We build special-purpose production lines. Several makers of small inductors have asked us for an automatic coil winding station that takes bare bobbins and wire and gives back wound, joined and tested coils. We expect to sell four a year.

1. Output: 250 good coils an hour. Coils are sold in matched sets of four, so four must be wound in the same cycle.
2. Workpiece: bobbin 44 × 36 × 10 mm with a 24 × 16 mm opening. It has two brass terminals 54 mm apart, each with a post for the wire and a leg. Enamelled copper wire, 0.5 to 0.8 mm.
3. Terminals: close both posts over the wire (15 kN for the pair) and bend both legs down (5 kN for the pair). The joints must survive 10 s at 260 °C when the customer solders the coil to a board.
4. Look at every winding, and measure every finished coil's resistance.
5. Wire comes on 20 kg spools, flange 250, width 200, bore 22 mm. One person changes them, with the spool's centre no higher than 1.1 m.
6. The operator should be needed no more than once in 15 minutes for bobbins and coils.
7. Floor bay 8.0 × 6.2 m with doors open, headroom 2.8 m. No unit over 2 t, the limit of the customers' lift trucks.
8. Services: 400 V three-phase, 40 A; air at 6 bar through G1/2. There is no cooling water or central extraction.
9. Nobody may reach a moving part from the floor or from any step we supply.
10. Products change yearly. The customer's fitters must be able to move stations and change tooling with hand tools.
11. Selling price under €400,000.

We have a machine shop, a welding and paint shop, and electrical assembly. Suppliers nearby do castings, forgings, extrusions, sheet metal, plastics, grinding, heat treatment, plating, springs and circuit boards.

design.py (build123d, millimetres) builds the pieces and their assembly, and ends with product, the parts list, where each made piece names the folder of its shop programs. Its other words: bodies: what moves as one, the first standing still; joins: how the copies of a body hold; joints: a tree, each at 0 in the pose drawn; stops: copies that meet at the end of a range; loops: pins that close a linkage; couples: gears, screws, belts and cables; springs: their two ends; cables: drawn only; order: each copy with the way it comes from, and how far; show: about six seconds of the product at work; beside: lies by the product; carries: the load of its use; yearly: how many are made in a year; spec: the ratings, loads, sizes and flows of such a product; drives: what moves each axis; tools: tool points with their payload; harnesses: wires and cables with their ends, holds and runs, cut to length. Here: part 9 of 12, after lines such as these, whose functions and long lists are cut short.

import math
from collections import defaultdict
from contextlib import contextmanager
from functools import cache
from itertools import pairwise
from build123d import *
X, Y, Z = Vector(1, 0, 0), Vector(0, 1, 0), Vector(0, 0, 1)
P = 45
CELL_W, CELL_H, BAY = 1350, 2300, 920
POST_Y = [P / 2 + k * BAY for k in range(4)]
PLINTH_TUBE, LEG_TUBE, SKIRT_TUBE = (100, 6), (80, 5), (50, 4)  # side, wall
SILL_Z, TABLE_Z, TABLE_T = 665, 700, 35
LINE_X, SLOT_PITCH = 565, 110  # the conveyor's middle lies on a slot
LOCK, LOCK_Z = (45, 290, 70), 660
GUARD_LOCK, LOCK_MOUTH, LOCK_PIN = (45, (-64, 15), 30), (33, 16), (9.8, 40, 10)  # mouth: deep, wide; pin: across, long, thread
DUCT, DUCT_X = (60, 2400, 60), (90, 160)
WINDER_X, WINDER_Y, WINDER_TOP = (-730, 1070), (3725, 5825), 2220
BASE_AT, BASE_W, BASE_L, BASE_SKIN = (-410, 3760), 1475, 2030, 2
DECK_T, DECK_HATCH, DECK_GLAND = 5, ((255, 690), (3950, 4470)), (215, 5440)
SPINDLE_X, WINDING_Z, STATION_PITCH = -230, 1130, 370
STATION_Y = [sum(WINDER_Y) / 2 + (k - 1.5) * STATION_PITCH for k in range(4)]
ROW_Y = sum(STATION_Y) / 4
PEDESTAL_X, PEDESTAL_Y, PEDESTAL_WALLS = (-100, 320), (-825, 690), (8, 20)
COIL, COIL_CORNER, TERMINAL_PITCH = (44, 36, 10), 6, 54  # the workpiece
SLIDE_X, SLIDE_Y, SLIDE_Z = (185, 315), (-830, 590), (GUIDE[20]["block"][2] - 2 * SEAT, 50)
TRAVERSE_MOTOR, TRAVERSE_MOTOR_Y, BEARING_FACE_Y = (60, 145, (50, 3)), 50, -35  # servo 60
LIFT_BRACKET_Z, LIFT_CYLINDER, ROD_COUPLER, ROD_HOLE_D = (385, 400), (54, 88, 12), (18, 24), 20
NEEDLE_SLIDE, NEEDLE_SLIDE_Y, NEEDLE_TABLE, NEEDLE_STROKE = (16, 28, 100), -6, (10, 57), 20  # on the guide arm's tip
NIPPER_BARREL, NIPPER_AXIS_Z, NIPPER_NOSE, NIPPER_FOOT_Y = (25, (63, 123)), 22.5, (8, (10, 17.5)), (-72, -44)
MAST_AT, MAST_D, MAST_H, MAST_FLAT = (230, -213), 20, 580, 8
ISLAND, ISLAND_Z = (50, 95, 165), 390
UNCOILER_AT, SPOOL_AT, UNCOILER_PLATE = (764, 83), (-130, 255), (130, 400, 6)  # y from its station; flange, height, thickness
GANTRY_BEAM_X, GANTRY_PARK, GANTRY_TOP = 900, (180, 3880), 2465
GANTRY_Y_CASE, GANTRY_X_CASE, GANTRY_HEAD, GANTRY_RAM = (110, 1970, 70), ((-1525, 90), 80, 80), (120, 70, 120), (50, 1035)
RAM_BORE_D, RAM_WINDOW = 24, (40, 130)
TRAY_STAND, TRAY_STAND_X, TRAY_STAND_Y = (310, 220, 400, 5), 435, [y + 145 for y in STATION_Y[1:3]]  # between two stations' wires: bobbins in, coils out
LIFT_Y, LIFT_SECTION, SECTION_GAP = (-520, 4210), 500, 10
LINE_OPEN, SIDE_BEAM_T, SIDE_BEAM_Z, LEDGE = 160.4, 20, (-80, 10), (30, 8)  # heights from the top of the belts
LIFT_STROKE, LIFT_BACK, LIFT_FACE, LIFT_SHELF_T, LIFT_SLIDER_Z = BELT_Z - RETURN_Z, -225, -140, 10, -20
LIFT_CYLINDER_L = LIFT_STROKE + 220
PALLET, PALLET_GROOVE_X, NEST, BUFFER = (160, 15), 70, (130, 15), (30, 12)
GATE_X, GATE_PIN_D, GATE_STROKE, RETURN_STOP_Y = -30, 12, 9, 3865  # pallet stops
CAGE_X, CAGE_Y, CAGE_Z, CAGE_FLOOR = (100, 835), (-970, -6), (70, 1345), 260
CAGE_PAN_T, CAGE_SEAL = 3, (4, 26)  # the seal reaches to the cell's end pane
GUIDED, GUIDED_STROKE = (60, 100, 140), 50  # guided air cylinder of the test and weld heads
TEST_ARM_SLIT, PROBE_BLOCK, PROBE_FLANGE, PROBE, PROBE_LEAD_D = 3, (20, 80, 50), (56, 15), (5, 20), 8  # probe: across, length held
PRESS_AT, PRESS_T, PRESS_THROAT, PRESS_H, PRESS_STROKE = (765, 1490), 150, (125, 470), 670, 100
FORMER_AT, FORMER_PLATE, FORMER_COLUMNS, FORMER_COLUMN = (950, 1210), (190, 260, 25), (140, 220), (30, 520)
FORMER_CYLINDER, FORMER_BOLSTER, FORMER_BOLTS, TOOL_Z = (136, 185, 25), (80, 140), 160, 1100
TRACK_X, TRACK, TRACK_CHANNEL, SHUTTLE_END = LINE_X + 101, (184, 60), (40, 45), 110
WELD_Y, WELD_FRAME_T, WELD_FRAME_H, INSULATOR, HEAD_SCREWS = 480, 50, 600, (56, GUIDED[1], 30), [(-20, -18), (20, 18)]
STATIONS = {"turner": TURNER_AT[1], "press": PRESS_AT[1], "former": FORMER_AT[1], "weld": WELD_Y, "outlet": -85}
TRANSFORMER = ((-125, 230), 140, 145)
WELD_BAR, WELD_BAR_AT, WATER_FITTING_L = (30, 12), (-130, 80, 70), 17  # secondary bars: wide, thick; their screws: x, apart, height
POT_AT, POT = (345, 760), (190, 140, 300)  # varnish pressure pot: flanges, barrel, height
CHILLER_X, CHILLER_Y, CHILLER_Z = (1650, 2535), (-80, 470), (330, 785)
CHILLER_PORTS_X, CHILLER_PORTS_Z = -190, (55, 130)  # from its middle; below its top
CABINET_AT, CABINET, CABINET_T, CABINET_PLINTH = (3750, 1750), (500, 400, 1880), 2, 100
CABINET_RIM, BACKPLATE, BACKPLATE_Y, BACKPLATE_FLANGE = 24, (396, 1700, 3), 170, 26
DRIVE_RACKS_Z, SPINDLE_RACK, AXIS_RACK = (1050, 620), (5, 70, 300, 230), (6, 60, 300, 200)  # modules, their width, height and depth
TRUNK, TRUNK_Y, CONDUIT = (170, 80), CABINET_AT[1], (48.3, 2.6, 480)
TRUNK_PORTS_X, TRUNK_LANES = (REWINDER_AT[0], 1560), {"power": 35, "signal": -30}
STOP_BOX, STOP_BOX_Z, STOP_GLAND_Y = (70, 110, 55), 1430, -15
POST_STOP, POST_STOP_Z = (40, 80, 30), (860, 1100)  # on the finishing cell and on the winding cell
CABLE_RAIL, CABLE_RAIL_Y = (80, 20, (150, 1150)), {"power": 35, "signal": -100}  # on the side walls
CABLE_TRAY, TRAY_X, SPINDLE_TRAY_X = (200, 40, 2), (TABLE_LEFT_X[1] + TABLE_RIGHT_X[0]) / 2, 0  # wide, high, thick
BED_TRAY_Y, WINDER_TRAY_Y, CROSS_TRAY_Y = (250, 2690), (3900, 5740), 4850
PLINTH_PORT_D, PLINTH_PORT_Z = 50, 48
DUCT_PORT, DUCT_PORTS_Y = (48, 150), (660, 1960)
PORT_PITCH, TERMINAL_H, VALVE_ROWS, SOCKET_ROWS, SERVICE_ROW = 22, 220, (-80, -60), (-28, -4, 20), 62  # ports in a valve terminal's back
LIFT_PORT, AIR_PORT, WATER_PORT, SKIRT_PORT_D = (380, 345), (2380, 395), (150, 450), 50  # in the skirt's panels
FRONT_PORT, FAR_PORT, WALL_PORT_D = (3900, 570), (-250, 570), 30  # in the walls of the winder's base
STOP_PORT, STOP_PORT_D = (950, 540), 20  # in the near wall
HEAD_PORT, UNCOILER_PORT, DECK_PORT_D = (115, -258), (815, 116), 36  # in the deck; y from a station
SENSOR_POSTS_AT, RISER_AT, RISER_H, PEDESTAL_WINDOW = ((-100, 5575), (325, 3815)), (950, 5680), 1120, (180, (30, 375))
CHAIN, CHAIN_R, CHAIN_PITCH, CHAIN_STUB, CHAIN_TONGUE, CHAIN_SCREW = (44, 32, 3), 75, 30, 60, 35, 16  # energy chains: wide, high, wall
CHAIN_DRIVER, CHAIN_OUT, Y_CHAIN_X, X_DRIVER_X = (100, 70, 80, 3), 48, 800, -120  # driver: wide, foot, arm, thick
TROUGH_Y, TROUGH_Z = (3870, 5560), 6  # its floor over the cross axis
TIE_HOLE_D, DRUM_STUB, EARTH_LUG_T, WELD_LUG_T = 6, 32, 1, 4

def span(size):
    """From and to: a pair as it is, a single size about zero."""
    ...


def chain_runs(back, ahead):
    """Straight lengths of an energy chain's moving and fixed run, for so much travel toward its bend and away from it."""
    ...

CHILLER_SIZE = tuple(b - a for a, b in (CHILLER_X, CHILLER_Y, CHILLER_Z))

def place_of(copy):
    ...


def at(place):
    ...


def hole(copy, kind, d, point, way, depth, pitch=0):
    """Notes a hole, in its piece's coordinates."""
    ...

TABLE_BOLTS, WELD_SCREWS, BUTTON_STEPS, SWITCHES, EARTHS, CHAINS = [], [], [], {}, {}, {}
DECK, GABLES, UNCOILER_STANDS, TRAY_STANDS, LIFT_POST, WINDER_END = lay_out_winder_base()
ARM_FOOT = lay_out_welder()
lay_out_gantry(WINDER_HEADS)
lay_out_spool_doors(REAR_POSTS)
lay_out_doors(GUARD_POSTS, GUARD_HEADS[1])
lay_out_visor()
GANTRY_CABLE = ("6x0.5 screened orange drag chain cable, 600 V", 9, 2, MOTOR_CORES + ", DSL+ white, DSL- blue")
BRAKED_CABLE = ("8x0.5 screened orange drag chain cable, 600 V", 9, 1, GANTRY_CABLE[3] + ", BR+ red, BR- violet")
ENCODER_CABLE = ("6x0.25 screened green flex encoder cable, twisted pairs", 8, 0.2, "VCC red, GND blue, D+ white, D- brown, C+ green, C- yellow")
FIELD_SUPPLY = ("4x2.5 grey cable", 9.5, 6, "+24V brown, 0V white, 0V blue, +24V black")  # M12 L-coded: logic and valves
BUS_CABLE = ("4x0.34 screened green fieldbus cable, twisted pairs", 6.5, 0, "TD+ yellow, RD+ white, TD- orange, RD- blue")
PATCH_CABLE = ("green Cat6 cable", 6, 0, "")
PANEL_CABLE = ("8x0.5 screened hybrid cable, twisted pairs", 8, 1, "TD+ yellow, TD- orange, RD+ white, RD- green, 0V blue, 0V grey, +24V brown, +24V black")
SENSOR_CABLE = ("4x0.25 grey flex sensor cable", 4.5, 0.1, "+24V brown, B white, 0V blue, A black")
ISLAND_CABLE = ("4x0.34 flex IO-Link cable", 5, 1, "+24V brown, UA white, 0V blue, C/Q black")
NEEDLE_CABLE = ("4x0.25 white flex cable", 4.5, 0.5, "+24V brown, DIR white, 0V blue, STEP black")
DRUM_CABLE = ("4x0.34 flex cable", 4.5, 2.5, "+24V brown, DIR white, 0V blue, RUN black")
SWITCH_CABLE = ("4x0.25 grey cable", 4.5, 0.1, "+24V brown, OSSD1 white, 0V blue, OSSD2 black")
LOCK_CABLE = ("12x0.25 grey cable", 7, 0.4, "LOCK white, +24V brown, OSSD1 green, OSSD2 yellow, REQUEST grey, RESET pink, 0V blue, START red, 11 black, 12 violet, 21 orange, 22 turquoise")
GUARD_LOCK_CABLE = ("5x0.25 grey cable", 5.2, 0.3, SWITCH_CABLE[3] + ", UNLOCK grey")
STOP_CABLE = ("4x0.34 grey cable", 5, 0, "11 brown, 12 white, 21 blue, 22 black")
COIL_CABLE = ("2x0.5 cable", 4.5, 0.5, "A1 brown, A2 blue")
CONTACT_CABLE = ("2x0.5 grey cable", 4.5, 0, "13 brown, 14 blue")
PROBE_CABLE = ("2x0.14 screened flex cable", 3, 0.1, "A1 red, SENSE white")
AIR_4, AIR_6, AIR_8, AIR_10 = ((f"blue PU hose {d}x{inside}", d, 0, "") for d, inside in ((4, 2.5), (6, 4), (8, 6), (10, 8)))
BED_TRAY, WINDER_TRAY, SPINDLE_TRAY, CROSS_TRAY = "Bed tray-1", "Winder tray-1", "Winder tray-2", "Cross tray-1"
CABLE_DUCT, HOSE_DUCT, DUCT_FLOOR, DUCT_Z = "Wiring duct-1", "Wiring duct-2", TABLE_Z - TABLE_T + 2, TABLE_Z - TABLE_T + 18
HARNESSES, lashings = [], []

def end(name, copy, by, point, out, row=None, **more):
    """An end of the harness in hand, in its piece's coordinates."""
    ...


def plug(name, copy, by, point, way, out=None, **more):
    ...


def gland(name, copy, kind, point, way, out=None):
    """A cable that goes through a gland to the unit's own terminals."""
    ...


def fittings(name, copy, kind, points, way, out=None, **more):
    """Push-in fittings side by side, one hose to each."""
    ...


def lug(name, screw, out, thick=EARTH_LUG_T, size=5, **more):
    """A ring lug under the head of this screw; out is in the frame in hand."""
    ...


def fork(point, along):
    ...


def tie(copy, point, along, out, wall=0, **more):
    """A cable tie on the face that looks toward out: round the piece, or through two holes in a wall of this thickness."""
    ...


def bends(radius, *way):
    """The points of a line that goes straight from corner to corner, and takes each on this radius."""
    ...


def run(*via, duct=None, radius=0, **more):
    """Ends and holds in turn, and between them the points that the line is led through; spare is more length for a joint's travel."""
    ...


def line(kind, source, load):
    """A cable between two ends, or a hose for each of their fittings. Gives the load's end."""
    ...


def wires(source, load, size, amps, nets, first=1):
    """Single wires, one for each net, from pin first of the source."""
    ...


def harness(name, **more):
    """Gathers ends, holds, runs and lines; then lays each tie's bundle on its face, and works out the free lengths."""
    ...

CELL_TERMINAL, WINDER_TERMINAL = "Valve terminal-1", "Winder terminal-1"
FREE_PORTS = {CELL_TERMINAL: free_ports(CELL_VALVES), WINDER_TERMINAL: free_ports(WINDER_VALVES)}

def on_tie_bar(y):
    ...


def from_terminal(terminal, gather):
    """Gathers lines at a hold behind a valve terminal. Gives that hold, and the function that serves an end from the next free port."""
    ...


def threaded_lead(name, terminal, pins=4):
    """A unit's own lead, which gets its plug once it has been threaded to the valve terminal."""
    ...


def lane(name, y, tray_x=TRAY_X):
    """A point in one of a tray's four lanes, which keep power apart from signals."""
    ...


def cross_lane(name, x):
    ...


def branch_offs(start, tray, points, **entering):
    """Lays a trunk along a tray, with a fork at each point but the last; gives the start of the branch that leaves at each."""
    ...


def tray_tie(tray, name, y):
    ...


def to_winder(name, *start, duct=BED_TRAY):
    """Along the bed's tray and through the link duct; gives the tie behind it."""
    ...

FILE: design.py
def chain_run(axis):
    """Lays the harness in hand through an energy chain; gives the ties at its fixed and its moving end."""
    place, chain, driver, travel, raised = CHAINS[axis]
    (moving, fixed), past = chain_runs(*travel), CHAIN_TONGUE - 10
    with at(place):
        first = tie(chain, (fixed - moving + past, 0, raised + 2 * CHAIN[2]), -X, Z)
        last = tie(driver, (past, 0, raised + 2 * CHAIN_R + CHAIN[1]), -X, -Z, CHAIN_DRIVER[3] + 0.5, after=driver)
        run(first, round(moving + fixed + math.pi * CHAIN_R + 2 * past), last, chain=True)
    return first, last


# ---------------------------------------------------------------- wiring of the finishing cell

def drum_lead(name, number):
    return end(name, f"Drum motor axle-{number}", "lead", (0, 0, -LINE_OPEN / 2 - DRUM_STUB), -Z)


def switch_lead(name, point, out):
    return end(f"{name} switch", SWITCHES[name], "lead", point, out)


def post_stop(number):
    _, h, d = POST_STOP
    return plug(f"stop {number + 2}", f"Post stop button-{number}", "M12 4", (0, POST_STOP[0] / 2 - h, d / 2), -Y)


def lift_lines(name, number, serve, start):
    cylinder, foot = f"Lift drive-{number}", 20 - LIFT_CYLINDER_L / 2
    run(start, serve(AIR_8, fittings(name, cylinder, AIR_8, [(x, 35, foot) for x in (22, 42)], Y, after=cylinder)))
    run(start, serve(SENSOR_CABLE, plug(f"{name} sensors", cylinder, "M8 4", (32, 35, foot + 35), Y, after=cylinder)))


def gate_ends(station, gate, serve):
    """A pallet stop's hose and its sensor's lead, each with its place under the stop."""
    air = serve(AIR_4, end(f"{station} stop", gate, "fitting", (8, -6, -48), -Z, after=gate))
    sensor = serve(SENSOR_CABLE, end(f"{station} stop sensor", gate, "lead", (-20, 6, -48), -Z))
    return (air, 8, -6), (sensor, -20, 6)


def guided_lines(name, number, serve, start):
    cylinder, (_, w, h) = f"Guided cylinder-{number}", GUIDED
    run(start, serve(AIR_6, fittings(name, cylinder, AIR_6, [(0, w / 2, h - z) for z in (25, 50)], Y, X)))
    run(start, serve(SENSOR_CABLE, plug(f"{name} sensors", cylinder, "M8 4", (-15, w / 2, 45), Y, X)))


def shuttle_lines(name, stroke, serve, start):
    barrel, x = f"{name.capitalize()}-1", stroke + SHUTTLE_END
    run(start, serve(AIR_4, fittings(name, barrel, AIR_4, [(x, v, 9) for v in span(16)], X, after=barrel)))
    run(start, serve(SENSOR_CABLE, end(f"{name} sensors", barrel, "lead", (x, 0, 23), X)))


def wire_outlet_lift():
    with harness("Outlet lift", after="@outlet lift"):
        gather, serve = from_terminal(CELL_TERMINAL, on_tie_bar(448))
        x, z = LIFT_PORT
        on_floor = tie("Cage floor-1", (LINE_X + LIFT_BACK + 26, -260, CAGE_FLOOR), Y, Z, CAGE_PAN_T)
        run(gather, (345, 410, 205), (x - 6, 280, 215), (x - 6, 80, z - 8), (x - 6, -40, z), (x - 14, -150, z - 40), on_floor)
        lift_lines("outlet lift", 2, serve, on_floor)
        upright = tie("Cage upright-1", (LINE_X + LIFT_BACK - P, LIFT_Y[0], 640), Z, -X)
        hole("Cage upright-1", "clear", TIE_HOLE_D, (LINE_X + LIFT_BACK - P / 2, LIFT_Y[0] - P / 2, 640), Y, P)
        run(on_floor, (355, -350, 325), (290, -440, 420), upright, (300, -560, 730), (350, -680, 700), (385, -740, 520), (400, -740, 385), serve(DRUM_CABLE, drum_lead("outlet lift drum", 4)))
    with threaded_lead("Return conveyor", CELL_TERMINAL) as port:
        way = [on_tie_bar(485), (362, 420, 205), (x + 12, 280, 215), (x + 12, 80, z - 8), (x + 12, -40, z), (x + 12, -150, z + 5), (x + 25, -215, z + 12)]
        run(port, *way, line(DRUM_CABLE, port, drum_lead("return drum", 2)))


def wire_stations():
    """The lines of the stations right of the conveyor rise through the gap between the tables, or at their right edge."""
    def flap_switch(k):
        return (CELL_W - 70, POST_Y[k - 1] + 170, 780), serve(SWITCH_CABLE, switch_lead(f"flap {k}", (10, 15, 0), Y))

    with harness("Finishing stations"):
        gather, serve = from_terminal(CELL_TERMINAL, on_tie_bar(530))
        first, face = fork((680, 530, 195), X), WELD_Y + WELD_FRAME_T / 2
        run(gather, (460, 530, 215), first)
        low, high, arm = (tie("Weld frame-1", (x, face, z), along, Y, WELD_FRAME_T) for x, z, along in ((TRAY_X, 850, Z), (TRAY_X, 1120, Z), (730, 1235, X)))
        run(first, (810, 530, 290), (TRAY_X, 530, 620), low, high, (815, face + 10, 1210), arm)
        guided_lines("weld head", 2, serve, arm)
        run(arm, (670, 520, 1285), (640, 475, 1345), (600, 420, 1335), serve(COIL_CABLE, plug("varnish valve", "Varnish valve-1", "M8 3", (28, 0, 20), Z)))
        run(first, (1000, 470, 205), (1230, 400, 330), (1270, 225, 560), *flap_switch(1))
        y, z = WATER_PORT
        run(first, (980, 420, 195), (1200, 200, 360), (1290, y - 16, z), (1350, y - 16, z), (1385, y - 45, z + 70), (1368, 30, 660), serve(STOP_CABLE, post_stop(1)))
        former, shuttle_off, press, flap, tester = branch_offs((first, (790, 550, 185), lane("field", 660)), BED_TRAY, [lane("field", y) for y in (940, 1400, 1620, 1900, 2100)])

        column, crown = tie("Former column-1", (880, 1085, 1000), Z, -Y), fork((900, 1055, 1220), Z)
        run(*former, (830, 1040, 260), (TRAY_X - 5, 1040, 620), (TRAY_X - 5, 1045, 760), column, crown)
        side = FORMER_CYLINDER[0] / 2
        run(crown, (925, 1060, 1285), serve(AIR_8, fittings("former up", "Former cylinder-1", AIR_8, [(0, side, -22)], Y)))
        run(crown, (925, 1055, 1390), (945, 1085, 1432), serve(AIR_8, fittings("former down", "Former cylinder-1", AIR_8, [(0, side, -165)], Y)))
        run(crown, (903, 1058, 1320), serve(SENSOR_CABLE, plug("former sensors", "Former cylinder-1", "M8 4", (-42, side, -90), Y)))
        rear, track_end = fork((1200, 1150, 400), (1, 0, 3)), fork((1245, FORMER_AT[1], 845), (-3, 0, 1))
        run(*former, (880, 1060, 195), (1100, 1130, 260), rear)
        run(rear, (1255, 1200, 620), (1275, FORMER_AT[1], 790), track_end)
        shuttle_lines("former shuttle", FORMER_AT[0] - LINE_X, serve, track_end)
        run(rear, (1260, 1120, 600), *flap_switch(2))
        track_end = fork((1070, PRESS_AT[1], 852), X)
        run(*shuttle_off, (850, 1490, 185), (950, 1525, 235), (1150, 1540, 330), (1235, 1530, 620), (1215, 1510, 770), (1150, 1495, 840), track_end)
        shuttle_lines("press shuttle", PRESS_AT[0] - LINE_X, serve, track_end)

        hanging = fork((880, 1710, 1060), Z)
        run(*press, (825, 1730, 260), (TRAY_X, 1750, 620), (850, 1740, 820), hanging)
        run(hanging, serve(COIL_CABLE, plug("press valve", "Press valve-1", "M12 4", (85, 22, -18), -Z)))
        run(hanging, serve(SENSOR_CABLE, plug("pressure switch", "Press regulator-1", "M8 4", (72, -12, -16), -Z)))
        run(*flap, (890, 1990, 200), (1180, 2030, 320), (1265, 2033, 600), *flap_switch(3))
        post, over = tie("Camera post-1", (866, 2177.5, 930), Z, Y), fork((720, 2195, 1235), X)
        run(*tester, (830, 2195, 260), (TRAY_X - 5, 2210, 620), (TRAY_X - 5, 2205, 760), post, (835, 2195, 1080), (800, 2200, 1200), over)
        guided_lines("index head", 1, serve, over)

def wire_stops_and_turner():
    """From the inner duct, over the left table."""
    def stop_lines(station, start, *way):
        gate, y = f"Stop gate-{list(STATIONS).index(station) + 2}", STATIONS[station] - (PALLET[0] + GATE_PIN_D) / 2
        for load, u, v in gate_ends(station, gate, serve):
            run(start, *[(a - v, b + v, c) for a, b, c in way], (LINE_X + GATE_X + u - 10, y + v, 755), load)

    def over_table(start, y):
        hold = tie("Left table-1", (LINE_X - 1.5 * SLOT_PITCH, y, TABLE_Z), X, Z, TABLE_T)
        run(start, (x + 15, y, 745), (290, y, 720), hold)
        return hold

    with harness("Stops and turner"):
        x = DUCT_X[1]
        gather, serve = from_terminal(CELL_TERMINAL, fork((x + 5, DUCT_PORTS_Y[0] - 20, 540), Z))
        weld, outlet, former, press, turner = (fork((x, y, DUCT_Z), Y) for y in (490, 250, 1030, 1240, 2050))
        tester = tie(HOSE_DUCT, (x, 1860, DUCT_FLOOR), Y, Z, 2)
        run(gather, (x, 630, 630), (x, 590, DUCT_Z + 4), weld)
        run(gather, (x, 680, 630), (x, 740, DUCT_Z + 4), former)
        for a, b in ((weld, outlet), (former, press), (press, tester), (tester, turner)):
            run(a, b, duct=HOSE_DUCT)
        for station, start, y in (("weld", weld, 400), ("former", former, 1120), ("press", press, 1335)):
            stop_lines(station, over_table(start, y))
        beside_turner, at_outlet = over_table(tester, 1975), over_table(outlet, 160)
        stop_lines("turner", beside_turner, (490, 2050, 712))
        stop_lines("outlet", at_outlet, (500, 140, 740), (545, 80, 795), (550, 20, 806), (545, -60, 795), (540, -130, 750))
        run(outlet, (x + 15, 150, 755), (300, 135, 715), (420, 120, 740), (457, 60, 810), (457, -20, 812), (420, -140, 830), (402, -212, 855), serve(DRUM_CABLE, drum_lead("line drum", 3)))
        cylinder = "Turner cylinder-1"
        run(turner, (175, 2100, 740), (235, 2130, 754), serve(AIR_6, fittings("turner feed", cylinder, AIR_6, [(0, 24, z) for z in (-60, -80)], Y)))
        run(turner, (x - 15, 2170, 700), (x - 25, 2215, 750), serve(SENSOR_CABLE, end("turner feed sensors", cylinder, "lead", (14, 0, -104), -Z)))
        run(tester, (x + 10, 1950, 760), (230, 2010, 800), (300, 2060, 785), (345, 2095, 790), serve(SENSOR_CABLE, plug("nest sensor", "Nest sensor-1", "M8 4", (-28, 0, 103), -Z)), spare=70)


def wire_doors():
    x, lock_y, lock_z = DUCT_X[0], -80, -25
    with threaded_lead("Guard lock", CELL_TERMINAL, 12) as port:
        hole("Skirt rail-1", "clear", 18, (0, POST_Y[1] + lock_y, LOCK_Z + 8 + lock_z), X, SKIRT_TUBE[0])
        run(port, (x + 30, 720, 400), (x + 40, 810, 560), (x - 10, 858, 640), line(LOCK_CABLE, port, end("guard lock", "Door lock-1", "lead", (0, lock_y, lock_z), X)), cover="sleeve")
    with harness("Door switches"):
        gather, serve = from_terminal(CELL_TERMINAL, fork((x + 20, DUCT_PORTS_Y[0] + 40, 480), Z))
        posts = fork((x, 830, DUCT_Z), Y)
        run(gather, (x, 700, 630), (x, 745, DUCT_Z), posts)
        run(posts, (x - 10, 895, 745), serve(SWITCH_CABLE, switch_lead("door 1", (10, -38, -15), -Z)))
        run(posts, (x - 10, 930, 720), tie("Door mullion-1", (P, POST_Y[1], 810), Z, X), (55, 970, 870), serve(SWITCH_CABLE, switch_lead("door 2", (10, -38, 15), Z)))
        run(posts, (x - 15, 1830, DUCT_Z - 8), (x - 15, 1880, 760), (55, 1900, 900), serve(SWITCH_CABLE, switch_lead("door 3", (10, -38, 15), Z)), duct=CABLE_DUCT)


def plumb_press():
    valve, regulator, cylinder = "Press valve-1", "Press regulator-1", "Press cylinder-1"
    red = ("red PU hose 10x8", *AIR_10[1:])
    hoses = (("Press valve to regulator", red, (valve, (30, 22, 25), Z), (regulator, (46, 28, 0), Y, Z), [(80, 200, 680)]),
             ("Press down", red, (regulator, (28, -28, 0), -Y), (cylinder, (43, -22, 435), X, -Z), [(100, 50, 610), (75, -15, 760), (56, -22, 980)]),
             ("Press up", AIR_10, (valve, (-20, 22, 25), Z), (cylinder, (40, 10, 50), X), [(-10, 205, 730), (50, 140, 810), (125, 60, 790), (115, 15, 730)]))
    for name, kind, a, b, way in hoses:
        with harness(name), at((*PRESS_AT, TABLE_Z)):
            source, load = (fittings(which, copy, kind, [point], *ways) for which, (copy, point, *ways) in (("in", a), ("out", b)))
            run(source, *way, line(kind, source, load))


def wire_welder():
    """The secondary drives 1.8 kA through both joints in series for 0.14 s, which puts 160 J into each tip and post. Once in 12 s, that heats the cables like 194 A.
    Water cools the transformer, then both electrodes in turn."""
    box, face = "Weld transformer-1", TRANSFORMER[1] / 2
    for k, side in enumerate((-1, 1)):
        with harness(f"Welding cable {k + 1}"):
            bar, holder = lug("transformer", WELD_SCREWS[2 + k], -X, WELD_LUG_T, 8, mm2=120), lug("electrode holder", WELD_SCREWS[k], Y * side, WELD_LUG_T, 8, mm2=120)
            way = [(x, WELD_Y + side * v, z) for x, v, z in ((830, 70, 1385), (730, 165, 1270), (630, 170, 1130))]
            run(bar, *way, wires(bar, holder, "120 mm2 flex black", 194, f"weld {k + 1}"))
    for k, (name, colour, side) in enumerate((("flow", "blue", -1), ("return", "red", 1))):
        thin, thick = (f"{colour} PU water hose 6x4", 6, 0, ""), (f"{colour} PU water hose 12x9", 12, 0, "")
        with harness(f"Electrode water {name}"):
            source = fittings("transformer", box, thin, [(-70 + 15 * side, face, 60)], Y, -Z)
            load = end("electrode holder", f"Water fitting-{2 * k + 1}", "fitting", (0, 0, WATER_FITTING_L), Z)
            run(source, (965 + 15 * side, 575, 1200), (860, 585 + 8 * side, 1050), (730, 520 + 22 * side, 1030), line(thin, source, load))
        with harness(f"Chiller water {name}"):
            z, (y, level) = CHILLER_SIZE[2] - CHILLER_PORTS_Z[k], WATER_PORT
            source = end("chiller", "Chiller-1", "fitting", (CHILLER_PORTS_X, -CHILLER_SIZE[1] / 2 - 14, z), -Y)
            load = fittings("transformer", box, thick, [(90 + 15 * side, face, 70)], Y, -Z)
            way = [(1870, -170, CHILLER_Z[0] + z - 25), (1740, -135, 620 - 15 * side), (1600, -95, 520 - 10 * side), (1470, 80, level - 8 * side), (1390, y, level - 8 * side), (1300, y, level - 8 * side),
                   (1270 + 8 * side, 300, 480), (1255 + 8 * side, 540, 600), (1225 + 10 * side, 575, 800), (1155 + 15 * side, 570, 1200)]
            run(source, *way, line(thick, source, load))
    with harness("Electrode water bridge"):
        source, load = (end(f"holder {k}", f"Water fitting-{2 * k}", "fitting", (0, 0, WATER_FITTING_L), Z) for k in (1, 2))
        run(source, (LINE_X - 75, WELD_Y, place_of("Water fitting-1").position.Z), line(thin, source, load))
    with harness("Varnish"):
        kind = ("black PTFE hose 6x4", 6, 0, "")
        source, load = end("pressure pot", "Pressure pot-1", "fitting", (0, 0, POT[2] + 35), Z), fittings("varnish valve", "Varnish valve-1", kind, [(0, 0, 40)], Z)
        run(source, (365, 720, 1220), (450, 560, 1360), (540, 430, 1350), line(kind, source, load))


# ---------------------------------------------------------------- wiring of the winding cell

def wire_head(n):
    """Hoses rise from the valve island to the top of the mast, and hang from there to the cylinders."""
    island, (d, w, h) = f"Head valves-{n}", ISLAND
    lift, swing, eye = (f"{name} cylinder-{n}" for name in ("Lift", "Swing", "Eye"))
    hoses = (("eye down", eye, (15, 0, -208), X, -Z, [(250, -185, 662), (245, -110, 600), (215, -15, 520)]),
             ("eye up", eye, (0, -15, -14), -Y, -Z, [(258, -185, 655), (258, -90, 570), (225, 25, 480), (180, 45, 340)]),
             ("lift down", lift, (-27, 0, -75), -X, Y, [(228, -200, 665), (170, -180, 600), (115, -160, 505)]),
             ("lift up", lift, (-27, 0, -14), -X, Y, [(222, -210, 672), (155, -195, 600), (108, -170, 465)]),
             ("swing out", swing, (0, 13.5, -175), Y, -Z, [(235, -238, 665), (165, -285, 600), (105, -295, 505)]),
             ("swing back", swing, (0, -13.5, -24), -Y, -Z, [(222, -225, 668), (130, -235, 590), (92, -195, 450)]))
    with at((SPINDLE_X, STATION_Y[n - 1], WINDING_Z)):
        with harness(f"Head {n} air"):
            top = tie(f"Hose mast-{n}", (MAST_AT[0] + MAST_D / 2, MAST_AT[1], SLIDE_Z[1] + MAST_H - 25), Z, X)
            outlets = [(x, y, h / 2) for y in (33, 11, -11, -33) for x in (14, 34)]
            for (name, cylinder, point, way, out, points), outlet in zip(hoses, outlets):
                valve = fittings(f"{name} valve", island, AIR_6, [outlet], Z)
                run(valve, top)
                run(top, *points, line(AIR_6, valve, fittings(name, cylinder, AIR_6, [point], way, out)))
            nipper, (across, (_, back)), way = f"Nipper-{n}", NIPPER_BARREL, [(240, -245, 660), (165, -290, 580), (75, -285, 430), (60, -245, 290), (62, -165, 172)]
            valve, port = fittings("nipper valve", island, AIR_6, outlets[-2:], Z), plug("needle port", island, "M12 4", (d, 0, 45), X, Z)
            run(valve, top)
            run(port, (285, -213, 545), top)
            run(top, *way, line(AIR_6, valve, fittings("nipper", nipper, AIR_6, [(u, -across / 2, NIPPER_AXIS_Z) for u in (back - 26, back - 10)], -Y, after=nipper)))
            lead = end(f"head {n} needle", f"Needle slide-{n}", "lead", (-8, -NEEDLE_SLIDE[1] / 2, 55), -Y)
            run(top, *[(u, v + 12, z + 6) for u, v, z in way], (85, -90, 170), line(NEEDLE_CABLE, port, lead))
        leads = (("lift sensor", SENSOR_CABLE, (-8, w / 2 - 15, 54), -X, lift, (-10, 18, -LIFT_CYLINDER[1]), -Z, [(155, -175, 470), (138, -140, 525)]),
                 ("swing sensors", SENSOR_CABLE, (-8, 15 - w / 2, -18), -X, swing, (-14, 10, -125), Y, [(150, -262, 365), (105, -280, 362)]),
                 ("eye sensors", SENSOR_CABLE, (d / 2, w / 2, 50), Y, eye, (0, 15, -175), Y, []))
        for name, kind, socket, way, copy, point, out, points in leads:
            with harness(f"Head {n} {name}"):
                port = plug("island", island, "M12 4", socket, way) if way == Y else end("island", island, "M12 4", socket, way, keyed="label", after=island)
                run(port, *points, line(kind, port, end(f"head {n} {name}", copy, "lead", point, out)))


def wire_islands():
    """Each valve island has a hose and a cable in a sleeve, whose loop follows the traverse."""
    with harness("Valve islands"):
        gather, serve = from_terminal(WINDER_TERMINAL, fork((360, CROSS_TRAY_Y - 40, 470), Z))
        middle, (x, v) = fork(cross_lane("field", 170), X), HEAD_PORT
        run(gather, (330, CROSS_TRAY_Y - 35, 250), middle)
        near = branch_offs((middle, cross_lane("field", 80), lane("power", 4650, SPINDLE_TRAY_X)), SPINDLE_TRAY, [lane("power", y + v + 130, SPINDLE_TRAY_X) for y in STATION_Y[1::-1]])
        for n, (start, y) in enumerate(zip([*near[::-1], (middle, (100, 4785, 205)), (middle, (85, 4880, 195))], STATION_Y), 1):
            island, mast_y = f"Head valves-{n}", y + MAST_AT[1]
            wall = tie("Pedestal back-1", (SPINDLE_X + PEDESTAL_X[1], y + v + 28, TABLE_Z + 150), Z, X, PEDESTAL_WALLS[0])
            mast = tie(f"Hose mast-{n}", (SPINDLE_X + MAST_AT[0] + MAST_D / 2, mast_y, WINDING_Z + 165), Z, X, after=f"Hose mast-{n}")
            run(*start, (x - 20, y + v, 320), (x, y + v, TABLE_Z - 20), wall)
            run(wall, (170, y + v + 30, 980), (240, y + v + 35, 1090), (195, mast_y - 5, 1195), (80, mast_y, 1222), mast, cover="sleeve")
            run(mast, serve(AIR_8, fittings(f"island {n} air", island, AIR_8, [(14, -14, -ISLAND[2] / 2)], -Z)))
            run(mast, serve(ISLAND_CABLE, plug(f"island {n}", island, "M12 4", (14, 14, -ISLAND[2] / 2), -Z)))


def wire_inlet_lift():
    with harness("Inlet lift"):
        gather, serve = from_terminal(WINDER_TERMINAL, fork((400, CROSS_TRAY_Y - 90, 480), (0, 1, 1)))
        foot, post = fork((365, LIFT_Y[1] + 190, 290), Y), tie(LIFT_POST, (LINE_X + LIFT_BACK - LEG_TUBE[0], LIFT_Y[1], 600), Y, -X, LEG_TUBE[1])
        run(gather, (380, 4580, 330), foot)
        lift_lines("inlet lift", 1, serve, foot)
        run(foot, (300, 4330, 340), (255, 4320, 520), post, (265, 4100, 570), (340, 4010, 590), (385, 3992, 730), (400, 3990, 835), serve(DRUM_CABLE, drum_lead("inlet lift drum", 1)))
    with harness("Return stop"):
        gather, serve = from_terminal(WINDER_TERMINAL, fork((435, CROSS_TRAY_Y - 110, 470), (0, 1, 1)))
        under = fork((LINE_X + 20, RETURN_STOP_Y + 110, 225), Y)
        run(gather, (420, 4580, 320), (440, 4340, 235), (530, 4180, 225), under)
        for load, u, v in gate_ends("return", "Stop gate-1", serve):
            run(under, (LINE_X - GATE_X - u, RETURN_STOP_Y - v + 12, 270), load)


def up_to_stand(n, u):
    """Up through the deck to a tie on the back of an uncoiler's stand."""
    x, y = UNCOILER_PORT[0] + u, STATION_Y[n - 1]
    stand = tie(UNCOILER_STANDS[n - 1], (x + u, y + UNCOILER_AT[1] + UNCOILER_PLATE[2], TABLE_Z + 130), Z, Y, UNCOILER_PLATE[2])
    return (x, y + UNCOILER_PORT[1], 300), (x, y + UNCOILER_PORT[1] - 5, 680), stand


def wire_dancers():
    with harness("Dancers"):
        gather, serve = from_terminal(WINDER_TERMINAL, fork((420, CROSS_TRAY_Y + 10, 450), Z))
        middle, ys = fork(cross_lane("field", 680), X), [y + UNCOILER_PORT[1] for y in STATION_Y]
        run(gather, (480, CROSS_TRAY_Y - 20, 240), middle)
        near = [(middle, cross_lane("field", 770), lane("field", 4680), lane("field", ys[0] + 120)), (middle, (780, 4770, 200))]
        far = branch_offs((middle, cross_lane("field", 790), lane("field", 4920)), WINDER_TRAY, [lane("field", y - 100) for y in ys[2:]])
        for n, start in enumerate(near + far, 1):
            actuator, way = f"Dancer actuator-{n}", up_to_stand(n, 9)
            run(*start, *way, radius=70)
            run(way[-1], serve(AIR_6, fittings(f"dancer {n}", actuator, AIR_6, [(0, -28, -15)], -Y)))
            run(way[-1], serve(SENSOR_CABLE, plug(f"dancer {n} angle", actuator, "M8 4", (0, -28, -42), -Y)))


def under_far_post(v):
    """Out of the base's far wall, to a tie under the deck near the front post."""
    x, z = FAR_PORT
    return (x + 70, 5640, 400), (x + v, 5745, z), (x + v, 5815, z), (x - 90, 5850, z + 20), (-440, 5815 + v, 635), tie(DECK, (-550, 5740 + 3 * v, TABLE_Z - DECK_T), X, -Z, DECK_T)


def post_slot(x, y, top):
    """Through the deck and up a slot of one of the winding cell's posts."""
    hole(DECK, "clear", 18, (x, y, TABLE_Z), -Z, DECK_T)
    return (-625, y - 40, TABLE_Z - 20), (x, y - 40, TABLE_Z - 60), (x, y, TABLE_Z - 60), (x, y, top)


def outer_slot(x, edge, top, bend=40):
    """Round the deck's edge and up an outer slot of the post that stands on it."""
    out = math.copysign(1, edge - ROW_Y)
    way = [(-625, -bend, -0.4 * bend), (x, -bend, -1.5 * bend), (x, 6, -1.5 * bend), (x, 6, bend), (x, -8, 3 * bend), (x, -8, top - TABLE_Z)]
    return [(u, edge + out * v, TABLE_Z + w) for u, v, w in way]


def wire_winder_guard():
    def to_the_left(port, v):
        return port, (440, CROSS_TRAY_Y + 40 + v, 500), (400, CROSS_TRAY_Y + 40 + v, 200), (40, CROSS_TRAY_Y + 40 + v, 200), (55 + v, 5050, 120), (55 + v, 5450, 120)

    def up_the_riser(*start):
        x, y, wall, rim = RISER_AT[0] + 8, RISER_AT[1] + 8, RISER_AT[0] + SKIRT_TUBE[0] / 2, TABLE_Z + RISER_H
        hole("Riser duct-1", "clear", TIE_HOLE_D, (wall, y, rim - 12), -X, SKIRT_TUBE[1] + 6)
        top, foot = tie("Riser duct-1", (wall - SKIRT_TUBE[1], y, rim - 5), Z, -X), tray_tie(WINDER_TRAY, "signal", 5540)
        run(*start, (500, CROSS_TRAY_Y + 45, 240), (760, CROSS_TRAY_Y + 50, 200), lane("signal", 5050), foot)
        run(foot, (x - 60, y - 50, 140), (x, y, 330), (x, y, rim - 150), top, duct="Riser duct-1")
        return top, (wall - 5, y, rim + 60)

    with threaded_lead("Light sensor", WINDER_TERMINAL) as port:
        x, y = SENSOR_POSTS_AT[0]
        hole("Sensor post-1", "clear", 18, (x - SKIRT_TUBE[0] / 2, y, 1180), X, SKIRT_TUBE[1] + 6)
        sensor = line(SENSOR_CABLE, port, end("light sensor", "Light sensor-1", "lead", (-15, 0, -16), -Z))
        run(*to_the_left(port, 0), (x, y, 330), (x, y, 1155), (x - 45, y, 1200), sensor, radius=50)
    with threaded_lead("Visor lock", WINDER_TERMINAL, 5) as port:
        way, x = under_far_post(-7), WINDER_X[0] + 3 * P / 2
        run(*to_the_left(port, 10), *way, radius=50)
        visor = line(GUARD_LOCK_CABLE, port, switch_lead("visor", (10, -20, 15), Z))
        run(way[-1], *post_slot(x, WINDER_Y[1] - P + 9, 1317), (x - 12, 5700, 1317), visor, dressed=True)
    with threaded_lead("Outer spool door lock", WINDER_TERMINAL, 5) as port:
        through = Vector(WINDER_X[1] - P, WINDER_Y[1] - 1.5 * P, WINDER_TOP - P)
        hole("Spool door lintel-1", "clear", 10, through, X, P)
        way = [*up_the_riser(port, (440, CROSS_TRAY_Y + 60, 480)), through - X * 35 - Z * 110, through - X * 35, through + X * (P + 25)]
        run(*way, line(GUARD_LOCK_CABLE, port, switch_lead("spool door 2", (25, 0, -GUARD_LOCK[2] / 2), -Z)), dressed=True, cover="sleeve")
    with harness("Inner spool door lock and stop"):
        gather, serve = from_terminal(WINDER_TERMINAL, fork((440, CROSS_TRAY_Y + 60, 480), Z))
        top, slot_x, slot_z = up_the_riser(gather), WINDER_X[1] - P + 9, WINDER_TOP - P / 2
        way = [(1012, 5680, 2060), (1012, 5680, slot_z), (slot_x, 5620, slot_z), (slot_x, 3900, slot_z), (1015, 3830, slot_z + 5)]
        run(*top, *way, serve(GUARD_LOCK_CABLE, switch_lead("spool door 1", (10, 15, 0), Y)), dressed=True)
        (x, z), near = STOP_PORT, tray_tie(WINDER_TRAY, "signal", 4120)
        run(gather, (520, CROSS_TRAY_Y + 30, 255), (780, CROSS_TRAY_Y + 20, 215), (865, 4700, 165), (870, 4400, 150), near)
        run(near, (900, 3990, 260), (x, 3860, z - 40), (x, BASE_AT[1], z), (x + 40, 3700, z + 60), (WINDER_X[1] - P / 2, 3708, 800), serve(STOP_CABLE, post_stop(2)))


# ---------------------------------------------------------------- supply lines from the cabinet and the air unit

TERMINAL_ROW, ROW_PITCH, ROW_GROUPS = "Terminals-1", 5.2, {}


def row_terminals(name, count):
    """The next free terminals on the field side of the cabinet's terminal row."""
    ROW_GROUPS[name] = (max((u + wide / 2 for u, wide in ROW_GROUPS.values()), default=0) + 2 + count * ROW_PITCH / 2, count * ROW_PITCH)
    return end(f"{name} terminals", TERMINAL_ROW, "ferrule", (ROW_GROUPS[name][0], -22, -27.5), -Z, X, pitch=ROW_PITCH)


def cabinet_way(name, side, heights):
    """Ties down one of the cable rails, and the fork over the floor's opening that the terminal row's cables join."""
    with at((*CABINET_AT, CABINET_PLINTH)):
        x, y = side * (CABINET[0] / 2 - CABINET_T - CABLE_RAIL[1]), CABLE_RAIL_Y[name]
        holds = [tie(f"Cable rail-{1 + (side > 0)}", (x, y, z), Z, X * -side, CABINET_T) for z in heights] + [fork((side * 100, TRUNK_LANES[name], 30), Z)]
        run(*holds)

    def from_row(kind, load):
        source = row_terminals(load, kind[3].count(",") + 1)
        run(source, holds[-1])
        return line(kind, source, load)
    return holds, from_row


def trunk_point(name, x, z=24):
    return x, TRUNK_Y + TRUNK_LANES[name], z


def into_bed(name, start):
    """Through the plinth; gives the fork behind it."""
    inside = fork(trunk_point(name, 1110, 105), (-3, 0, 2))
    run(start, trunk_point(name, 1420, PLINTH_PORT_Z), trunk_point(name, 1195, PLINTH_PORT_Z), inside, radius=70)
    return inside


def turner_cable(kind, source, by, side, *start):
    """Up into the outer duct, and from there in a loop to the turner's motor."""
    x = DUCT_X[0] + 14 * side
    duct = tie(CABLE_DUCT, (x, 2130, DUCT_FLOOR), Y, Z, 2)
    load = plug(f"turner {by}", "Turner motor-1", by, (15 * side, 50, 258), Y)
    way = [(x, 2240, 690), *[(u + 12 * side, y, z) for u, y, z in ((130, 2360, 760), (240, 2450, 880), (350, 2470, 1060), (380, 2425, 1165))]]
    run(*start, (x, 1905, 610), (x, 2000, 680), duct, *way, line(kind, source, load))


def spindle_cables(kind, sources, by, name, socket_z, x, middle, beyond):
    """From the cross tray along the left tray, and up through the deck to each spindle motor; gives the starts of the branches beyond them."""
    def points(ys):
        return [lane(name, y, SPINDLE_TRAY_X) for y in ys]
    turn = (lane(name, 0, SPINDLE_TRAY_X)[0], *HARNESSES[-1]["holds"][middle]["at"][1:])
    near = branch_offs((middle, turn), SPINDLE_TRAY, points([y + 130 for y in STATION_Y[1::-1]]), radius=70)
    far = branch_offs((middle, turn), SPINDLE_TRAY, points([STATION_Y[3] - 130, *beyond]), radius=70)
    for n, (start, y) in enumerate(zip([*near[::-1], (middle,), far[0]], STATION_Y), 1):
        load = plug(f"spindle {n} {by}", f"Spindle motor-{n}", by, (80, 0, socket_z), X)
        run(*bends(70, *start, (x, y, 330), (x, y, TABLE_Z)), line(kind, sources[n - 1], load))
    return far[1:]


def traverse_cable(kind, source, by, side, start):
    x, y = DECK_GLAND
    load = plug(f"traverse {by}", "Traverse motor-1", by, (55, -15.5 * side, 20 - TRAVERSE_MOTOR[1]), X)
    way = [(u + 12 * side, v, z) for u, v, z in ((215, 5445, 1150), (205, 5520, 1285), (185, 5640, 1350), (155, 5630, 1450), (135, 5550, 1465))]
    run(*start, (x - 60, y + 30 * side, 330), (x, y + 15 * side, TABLE_Z), *way, line(kind, source, load))


def wire_signals():
    with harness("Signal cables", after="Suction hose-1"):
        (top, upper, lower, floor), from_row = cabinet_way("signal", -1, (1110, 720, 280))
        with at((*CABINET_AT, CABINET_PLINTH)):
            encoders = []
            for rack, (count, w, _, d), level, used, rail_tie in zip(RACKS, (SPINDLE_RACK, AXIS_RACK), DRIVE_RACKS_Z, (4, 2), (upper, lower)):
                for x in [(k - (count - 1) / 2) * w for k in range(used)]:
                    encoders.append(plug(f"feedback {len(encoders) + 1}", rack, "D-sub 9", (x, -d, -70), -Y, row=Z))
                    run(encoders[-1], (x - 20, BACKPLATE_Y - d - 95, level - 115), (-200, -115, level - 230), rail_tie)
            bus = plug("bus out", RACKS[1], "M12 4", (-30, -AXIS_RACK[3], -70), -Y)
            run(bus, (-50, -135, 505), (-195, -110, 390), lower)
            panel, camera = plug("panel port", "Controller-1", "M12 8", (20, -130, -22), -Y), plug("camera port", "Controller-1", "RJ45", (50, -130, -22), -Y)
            for port in (panel, camera):
                run(port, (-130, -70, 1330), (-205, -95, 1220), top)
        chiller = fork(trunk_point("signal", TRUNK_PORTS_X[1] + 110), X)
        run(floor, trunk_point("signal", CABINET_AT[0] - 130), chiller, radius=90)
        inside, behind = into_bed("signal", chiller), fork((230, 540, 375), X)
        terminal = tray_tie(BED_TRAY, "signal", 780)
        run(inside, (980, 1715, 190), (865, 1660, 185), lane("signal", 1540), terminal, duct=BED_TRAY)
        run(terminal, (820, 650, 190), (690, 590, 225), (430, 570, 265), behind)
        run(behind, from_row(FIELD_SUPPLY, plug("cell supply", CELL_TERMINAL, "M12 power 4", (0, -80, SERVICE_ROW), X)))
        run(behind, line(BUS_CABLE, bus, plug("cell bus", CELL_TERMINAL, "M12 4", (0, -45, SERVICE_ROW), X)))
        turner_cable(ENCODER_CABLE, encoders[5], "M23 12", 1, inside, (950, 1740, 225), (700, 1770, 210), (320, 1790, 215), (130, 1820, 380))
        start = (inside, (980, 1725, 190), (865, 1770, 180))
        inspection, air, onward = branch_offs(start, BED_TRAY, [lane("signal", y) for y in (1860, 2240, 2400)])
        winder, junction = to_winder("signal", *onward), fork(lane("signal", 4710), Y)
        terminal, middle = fork(cross_lane("signal", 600), X), fork(cross_lane("signal", 130), X)
        run(junction, cross_lane("signal", lane("signal", 0)[0]), terminal, radius=90)
        run(terminal, middle, duct=CROSS_TRAY)
        run(terminal, (505, 4820, 300), from_row(FIELD_SUPPLY, plug("winder supply", WINDER_TERMINAL, "M12 power 4", (0, -50, SERVICE_ROW), X)))
        traverse, far = spindle_cables(ENCODER_CABLE, encoders, "M23 12", "field", -165, -18, middle, (5310, 5520))
        traverse_cable(ENCODER_CABLE, encoders[4], "M23 12", -1, traverse)

        way, x, y = under_far_post(6), WINDER_X[0] + P / 2, WINDER_Y[1]
        run(*far, *way)
        load = plug("touch panel", "Touch panel-1", "M12 8", (0, 110, 100), -X, Z, fitted_in_place=True)
        run(way[-1], *outer_slot(x, y, 1340, 100), (x - 13, y + 87, 1450), line(PANEL_CABLE, panel, load), radius=60)
        load = from_row(STOP_CABLE, end("stop 1", "Stop button-1", "screw", (0, 0, -12), -Z, X, pitch=3))
        run(way[-1], *outer_slot(x + P, y, 1500), (x, y + 150, 1555), (x + 10, 6232, 1555), load, dressed=True)
        (y, z), under = FRONT_PORT, tie(DECK, (-550, 3810, TABLE_Z - DECK_T), X, -Z, DECK_T)
        run(winder, (790, 4090, 185), (500, 4090, 170), (130, 4020, 190), (-250, y + 20, 430), (-370, y, z), (-440, y, z + 5), (-480, 3845, 650), under)
        load, y = from_row(STOP_CABLE, end("stop 2", "Stop button-2", "screw", (0, 0, -12), -Z, X, pitch=3)), WINDER_Y[0]
        run(under, *outer_slot(x + P, y, 1280), (x + P, y + STOP_GLAND_Y, 1330), (x + P, y + STOP_GLAND_Y, STOP_BOX_Z + 15), load, dressed=True)

        y, z = AIR_PORT
        load = from_row(COIL_CABLE, plug("dump valve", "Air unit-1", "M12 4", (32, 58, -28), -Z))
        run(*air, (950, 2310, 200), (1250, y - 15, z - 30), (1350, y - 8, z - 14), (1400, y + 30, 330), (1390, 2560, 245), (1389, 2650, 265), load)
        load = from_row(CONTACT_CABLE, plug("flow switch", "Chiller-1", "M12 4", (-340, CHILLER_SIZE[1] / 2, 70), Y, -Z))
        run(chiller, (1585, 1670, 20), (1590, 1500, 5), (1700, 700, 5), (1750, 500, 120), load)
        brakes = branch_offs((winder,), WINDER_TRAY, [lane("signal", y) for y in (*STATION_Y[:2], 4660)])
        run(*brakes.pop(), junction, duct=WINDER_TRAY)
        brakes += branch_offs((junction,), WINDER_TRAY, [lane("signal", y) for y in STATION_Y[2:]])
        risers = [up_to_stand(n, -9) for n in range(1, len(STATION_Y) + 1)]
        for n, (start, riser, y) in enumerate(zip(brakes, risers, STATION_Y), 1):
            load = from_row(COIL_CABLE, gland(f"brake {n}", f"Unwind brake-{n}", COIL_CABLE, (48, 0, -35), X))
            run(*start, *riser, (775, y + 100, 910), (735, y + 70, TABLE_Z + SPOOL_AT[1]), load)
        x, y, top = TRAY_STAND_X + TRAY_STAND[0] / 2, TRAY_STAND_Y[1], TABLE_Z + TRAY_STAND[2]
        leg = tie(TRAY_STANDS[1], (x, y, top - 70), Z, X, TRAY_STAND[3])
        run(risers[2][-1], (760, y - 55, 880), (640, y - 5, 930), leg)
        for k, v in enumerate(span(TERMINAL_PITCH), 1):
            load = from_row(PROBE_CABLE, end(f"probe {k}", f"Test probe-{k}", "solder", (0, 0, PROBE[1] + 1.5), X, Y, pitch=1.5))
            run(leg, (x + 8, y - 0.8 * v, top + 10), load)
        post = tie("Camera post-1", (880, 2132.5, 980), Z, -Y)
        run(*inspection, (845, 1950, 260), (TRAY_X, 1965, 640), (850, 2020, 780), post)
        run(post, (850, 2125, 1038), (840, 2175, 1062), line(PATCH_CABLE, camera, plug("camera", "Camera-1", "RJ45", (-16, -25, -40), -Y)))
    with harness("Fieldbus between the cells"):
        source, load = plug("cell bus out", CELL_TERMINAL, "M12 4", (0, -15, SERVICE_ROW), X), plug("winder bus", WINDER_TERMINAL, "M12 4", (0, -15, SERVICE_ROW), X)
        winder = to_winder("field", source, (250, 600, 382), (430, 620, 265), (790, 640, 200), (785, 800, 118), (785, 2400, 118))
        run(winder, (785, 4200, 118), (785, 4660, 118), (780, 4795, 185), (492, 4795, 175), (492, 4835, 450), line(BUS_CABLE, source, load), radius=60)


def wire_gantry(drives, start):
    """Motor cables and the gripper's hoses go up the riser and through both energy chains; the hoses go on down the ram."""
    foot, top = fork(lane("power", 5500), Y), fork((RISER_AT[0] - 5, RISER_AT[1] - 5, TABLE_Z + RISER_H + 40), Z)
    valve = fittings("gripper valve", WINDER_TERMINAL, AIR_4, FREE_PORTS[WINDER_TERMINAL][0][-2:], X)
    run(start, foot, duct=WINDER_TRAY)
    run(valve, (400, 4930, 330), (560, 4935, 205), (790, 4945, 200), (875, 5080, 125), foot)
    run(foot, (930, RISER_AT[1] - 5, 140), (RISER_AT[0] - 5, RISER_AT[1] - 5, 400), top, duct="Riser duct-1")
    load = plug("gantry y", "Gantry y case-1", "M17 9", (-240, GANTRY_Y_CASE[1] / 2 - 50, -GANTRY_Y_CASE[2]), -Z, X)
    run(top, (915, 5700, 1980), (830, 5710, 2040), line(GANTRY_CABLE, drives[0], load))
    trough = tie("Gantry trough-1", (Y_CHAIN_X, TROUGH_Y[1] - 30, place_of("Gantry trough-1").position.Z), Y, Z, CABLE_TRAY[2])
    (long_in, long_out), (cross_in, cross_out) = chain_run("gantry y"), chain_run("gantry x")
    run(top, (915, 5680, 1965), (845, 5665, 2030), (805, 5600, 2058), trough)
    run(trough, long_in, duct="Gantry trough-1")
    load = plug("gantry x", "Gantry x case-1", "M17 9", (30, 130, 0), -X)
    run(long_out, (785, 4080, 2205), (735, 4120, 2130), (740, 4110, 2035), (800, 4104, 2001), line(GANTRY_CABLE, drives[1], load))
    run(long_out, (775, 4070, 2220), (695, 4090, 2170), (610, 4025, 2085), (500, 3976, 2053), (250, 3974, 2052), cross_in)
    load = plug("gantry z", "Gantry z head-1", "M17 9", (43, 0, GANTRY_HEAD[2] / 2), Z)
    run(cross_out, (150, 3974, 2240), (220, 3955, 2285), (240, 3895, 2235), line(BRAKED_CABLE, drives[2], load))
    (x, y), ram = GANTRY_PARK, "Gantry z ram-1"
    hole(ram, "clear", TIE_HOLE_D, (x, y + GANTRY_RAM[0] / 2, GANTRY_TOP - 12), -Y, GANTRY_RAM[0] / 2)
    rim, low = tie(ram, (x, y + RAM_BORE_D / 2, GANTRY_TOP - 5), Z, -Y), GANTRY_TOP - GANTRY_RAM[1]
    run(cross_out, (145, 3975, 2260), (185, 3995, 2400), (185, 3960, 2520), (x, 3900, 2520), rim)
    load = fittings("gripper", "Gripper-1", AIR_4, [(32, v, -30) for v in span(16)], X, Z)
    run(rim, *[(x, y, low + RAM_WINDOW[1] + z) for z in (500, 150, 50, -10)], (x + 39, y, low + RAM_WINDOW[0] + 20), line(AIR_4, valve, load))
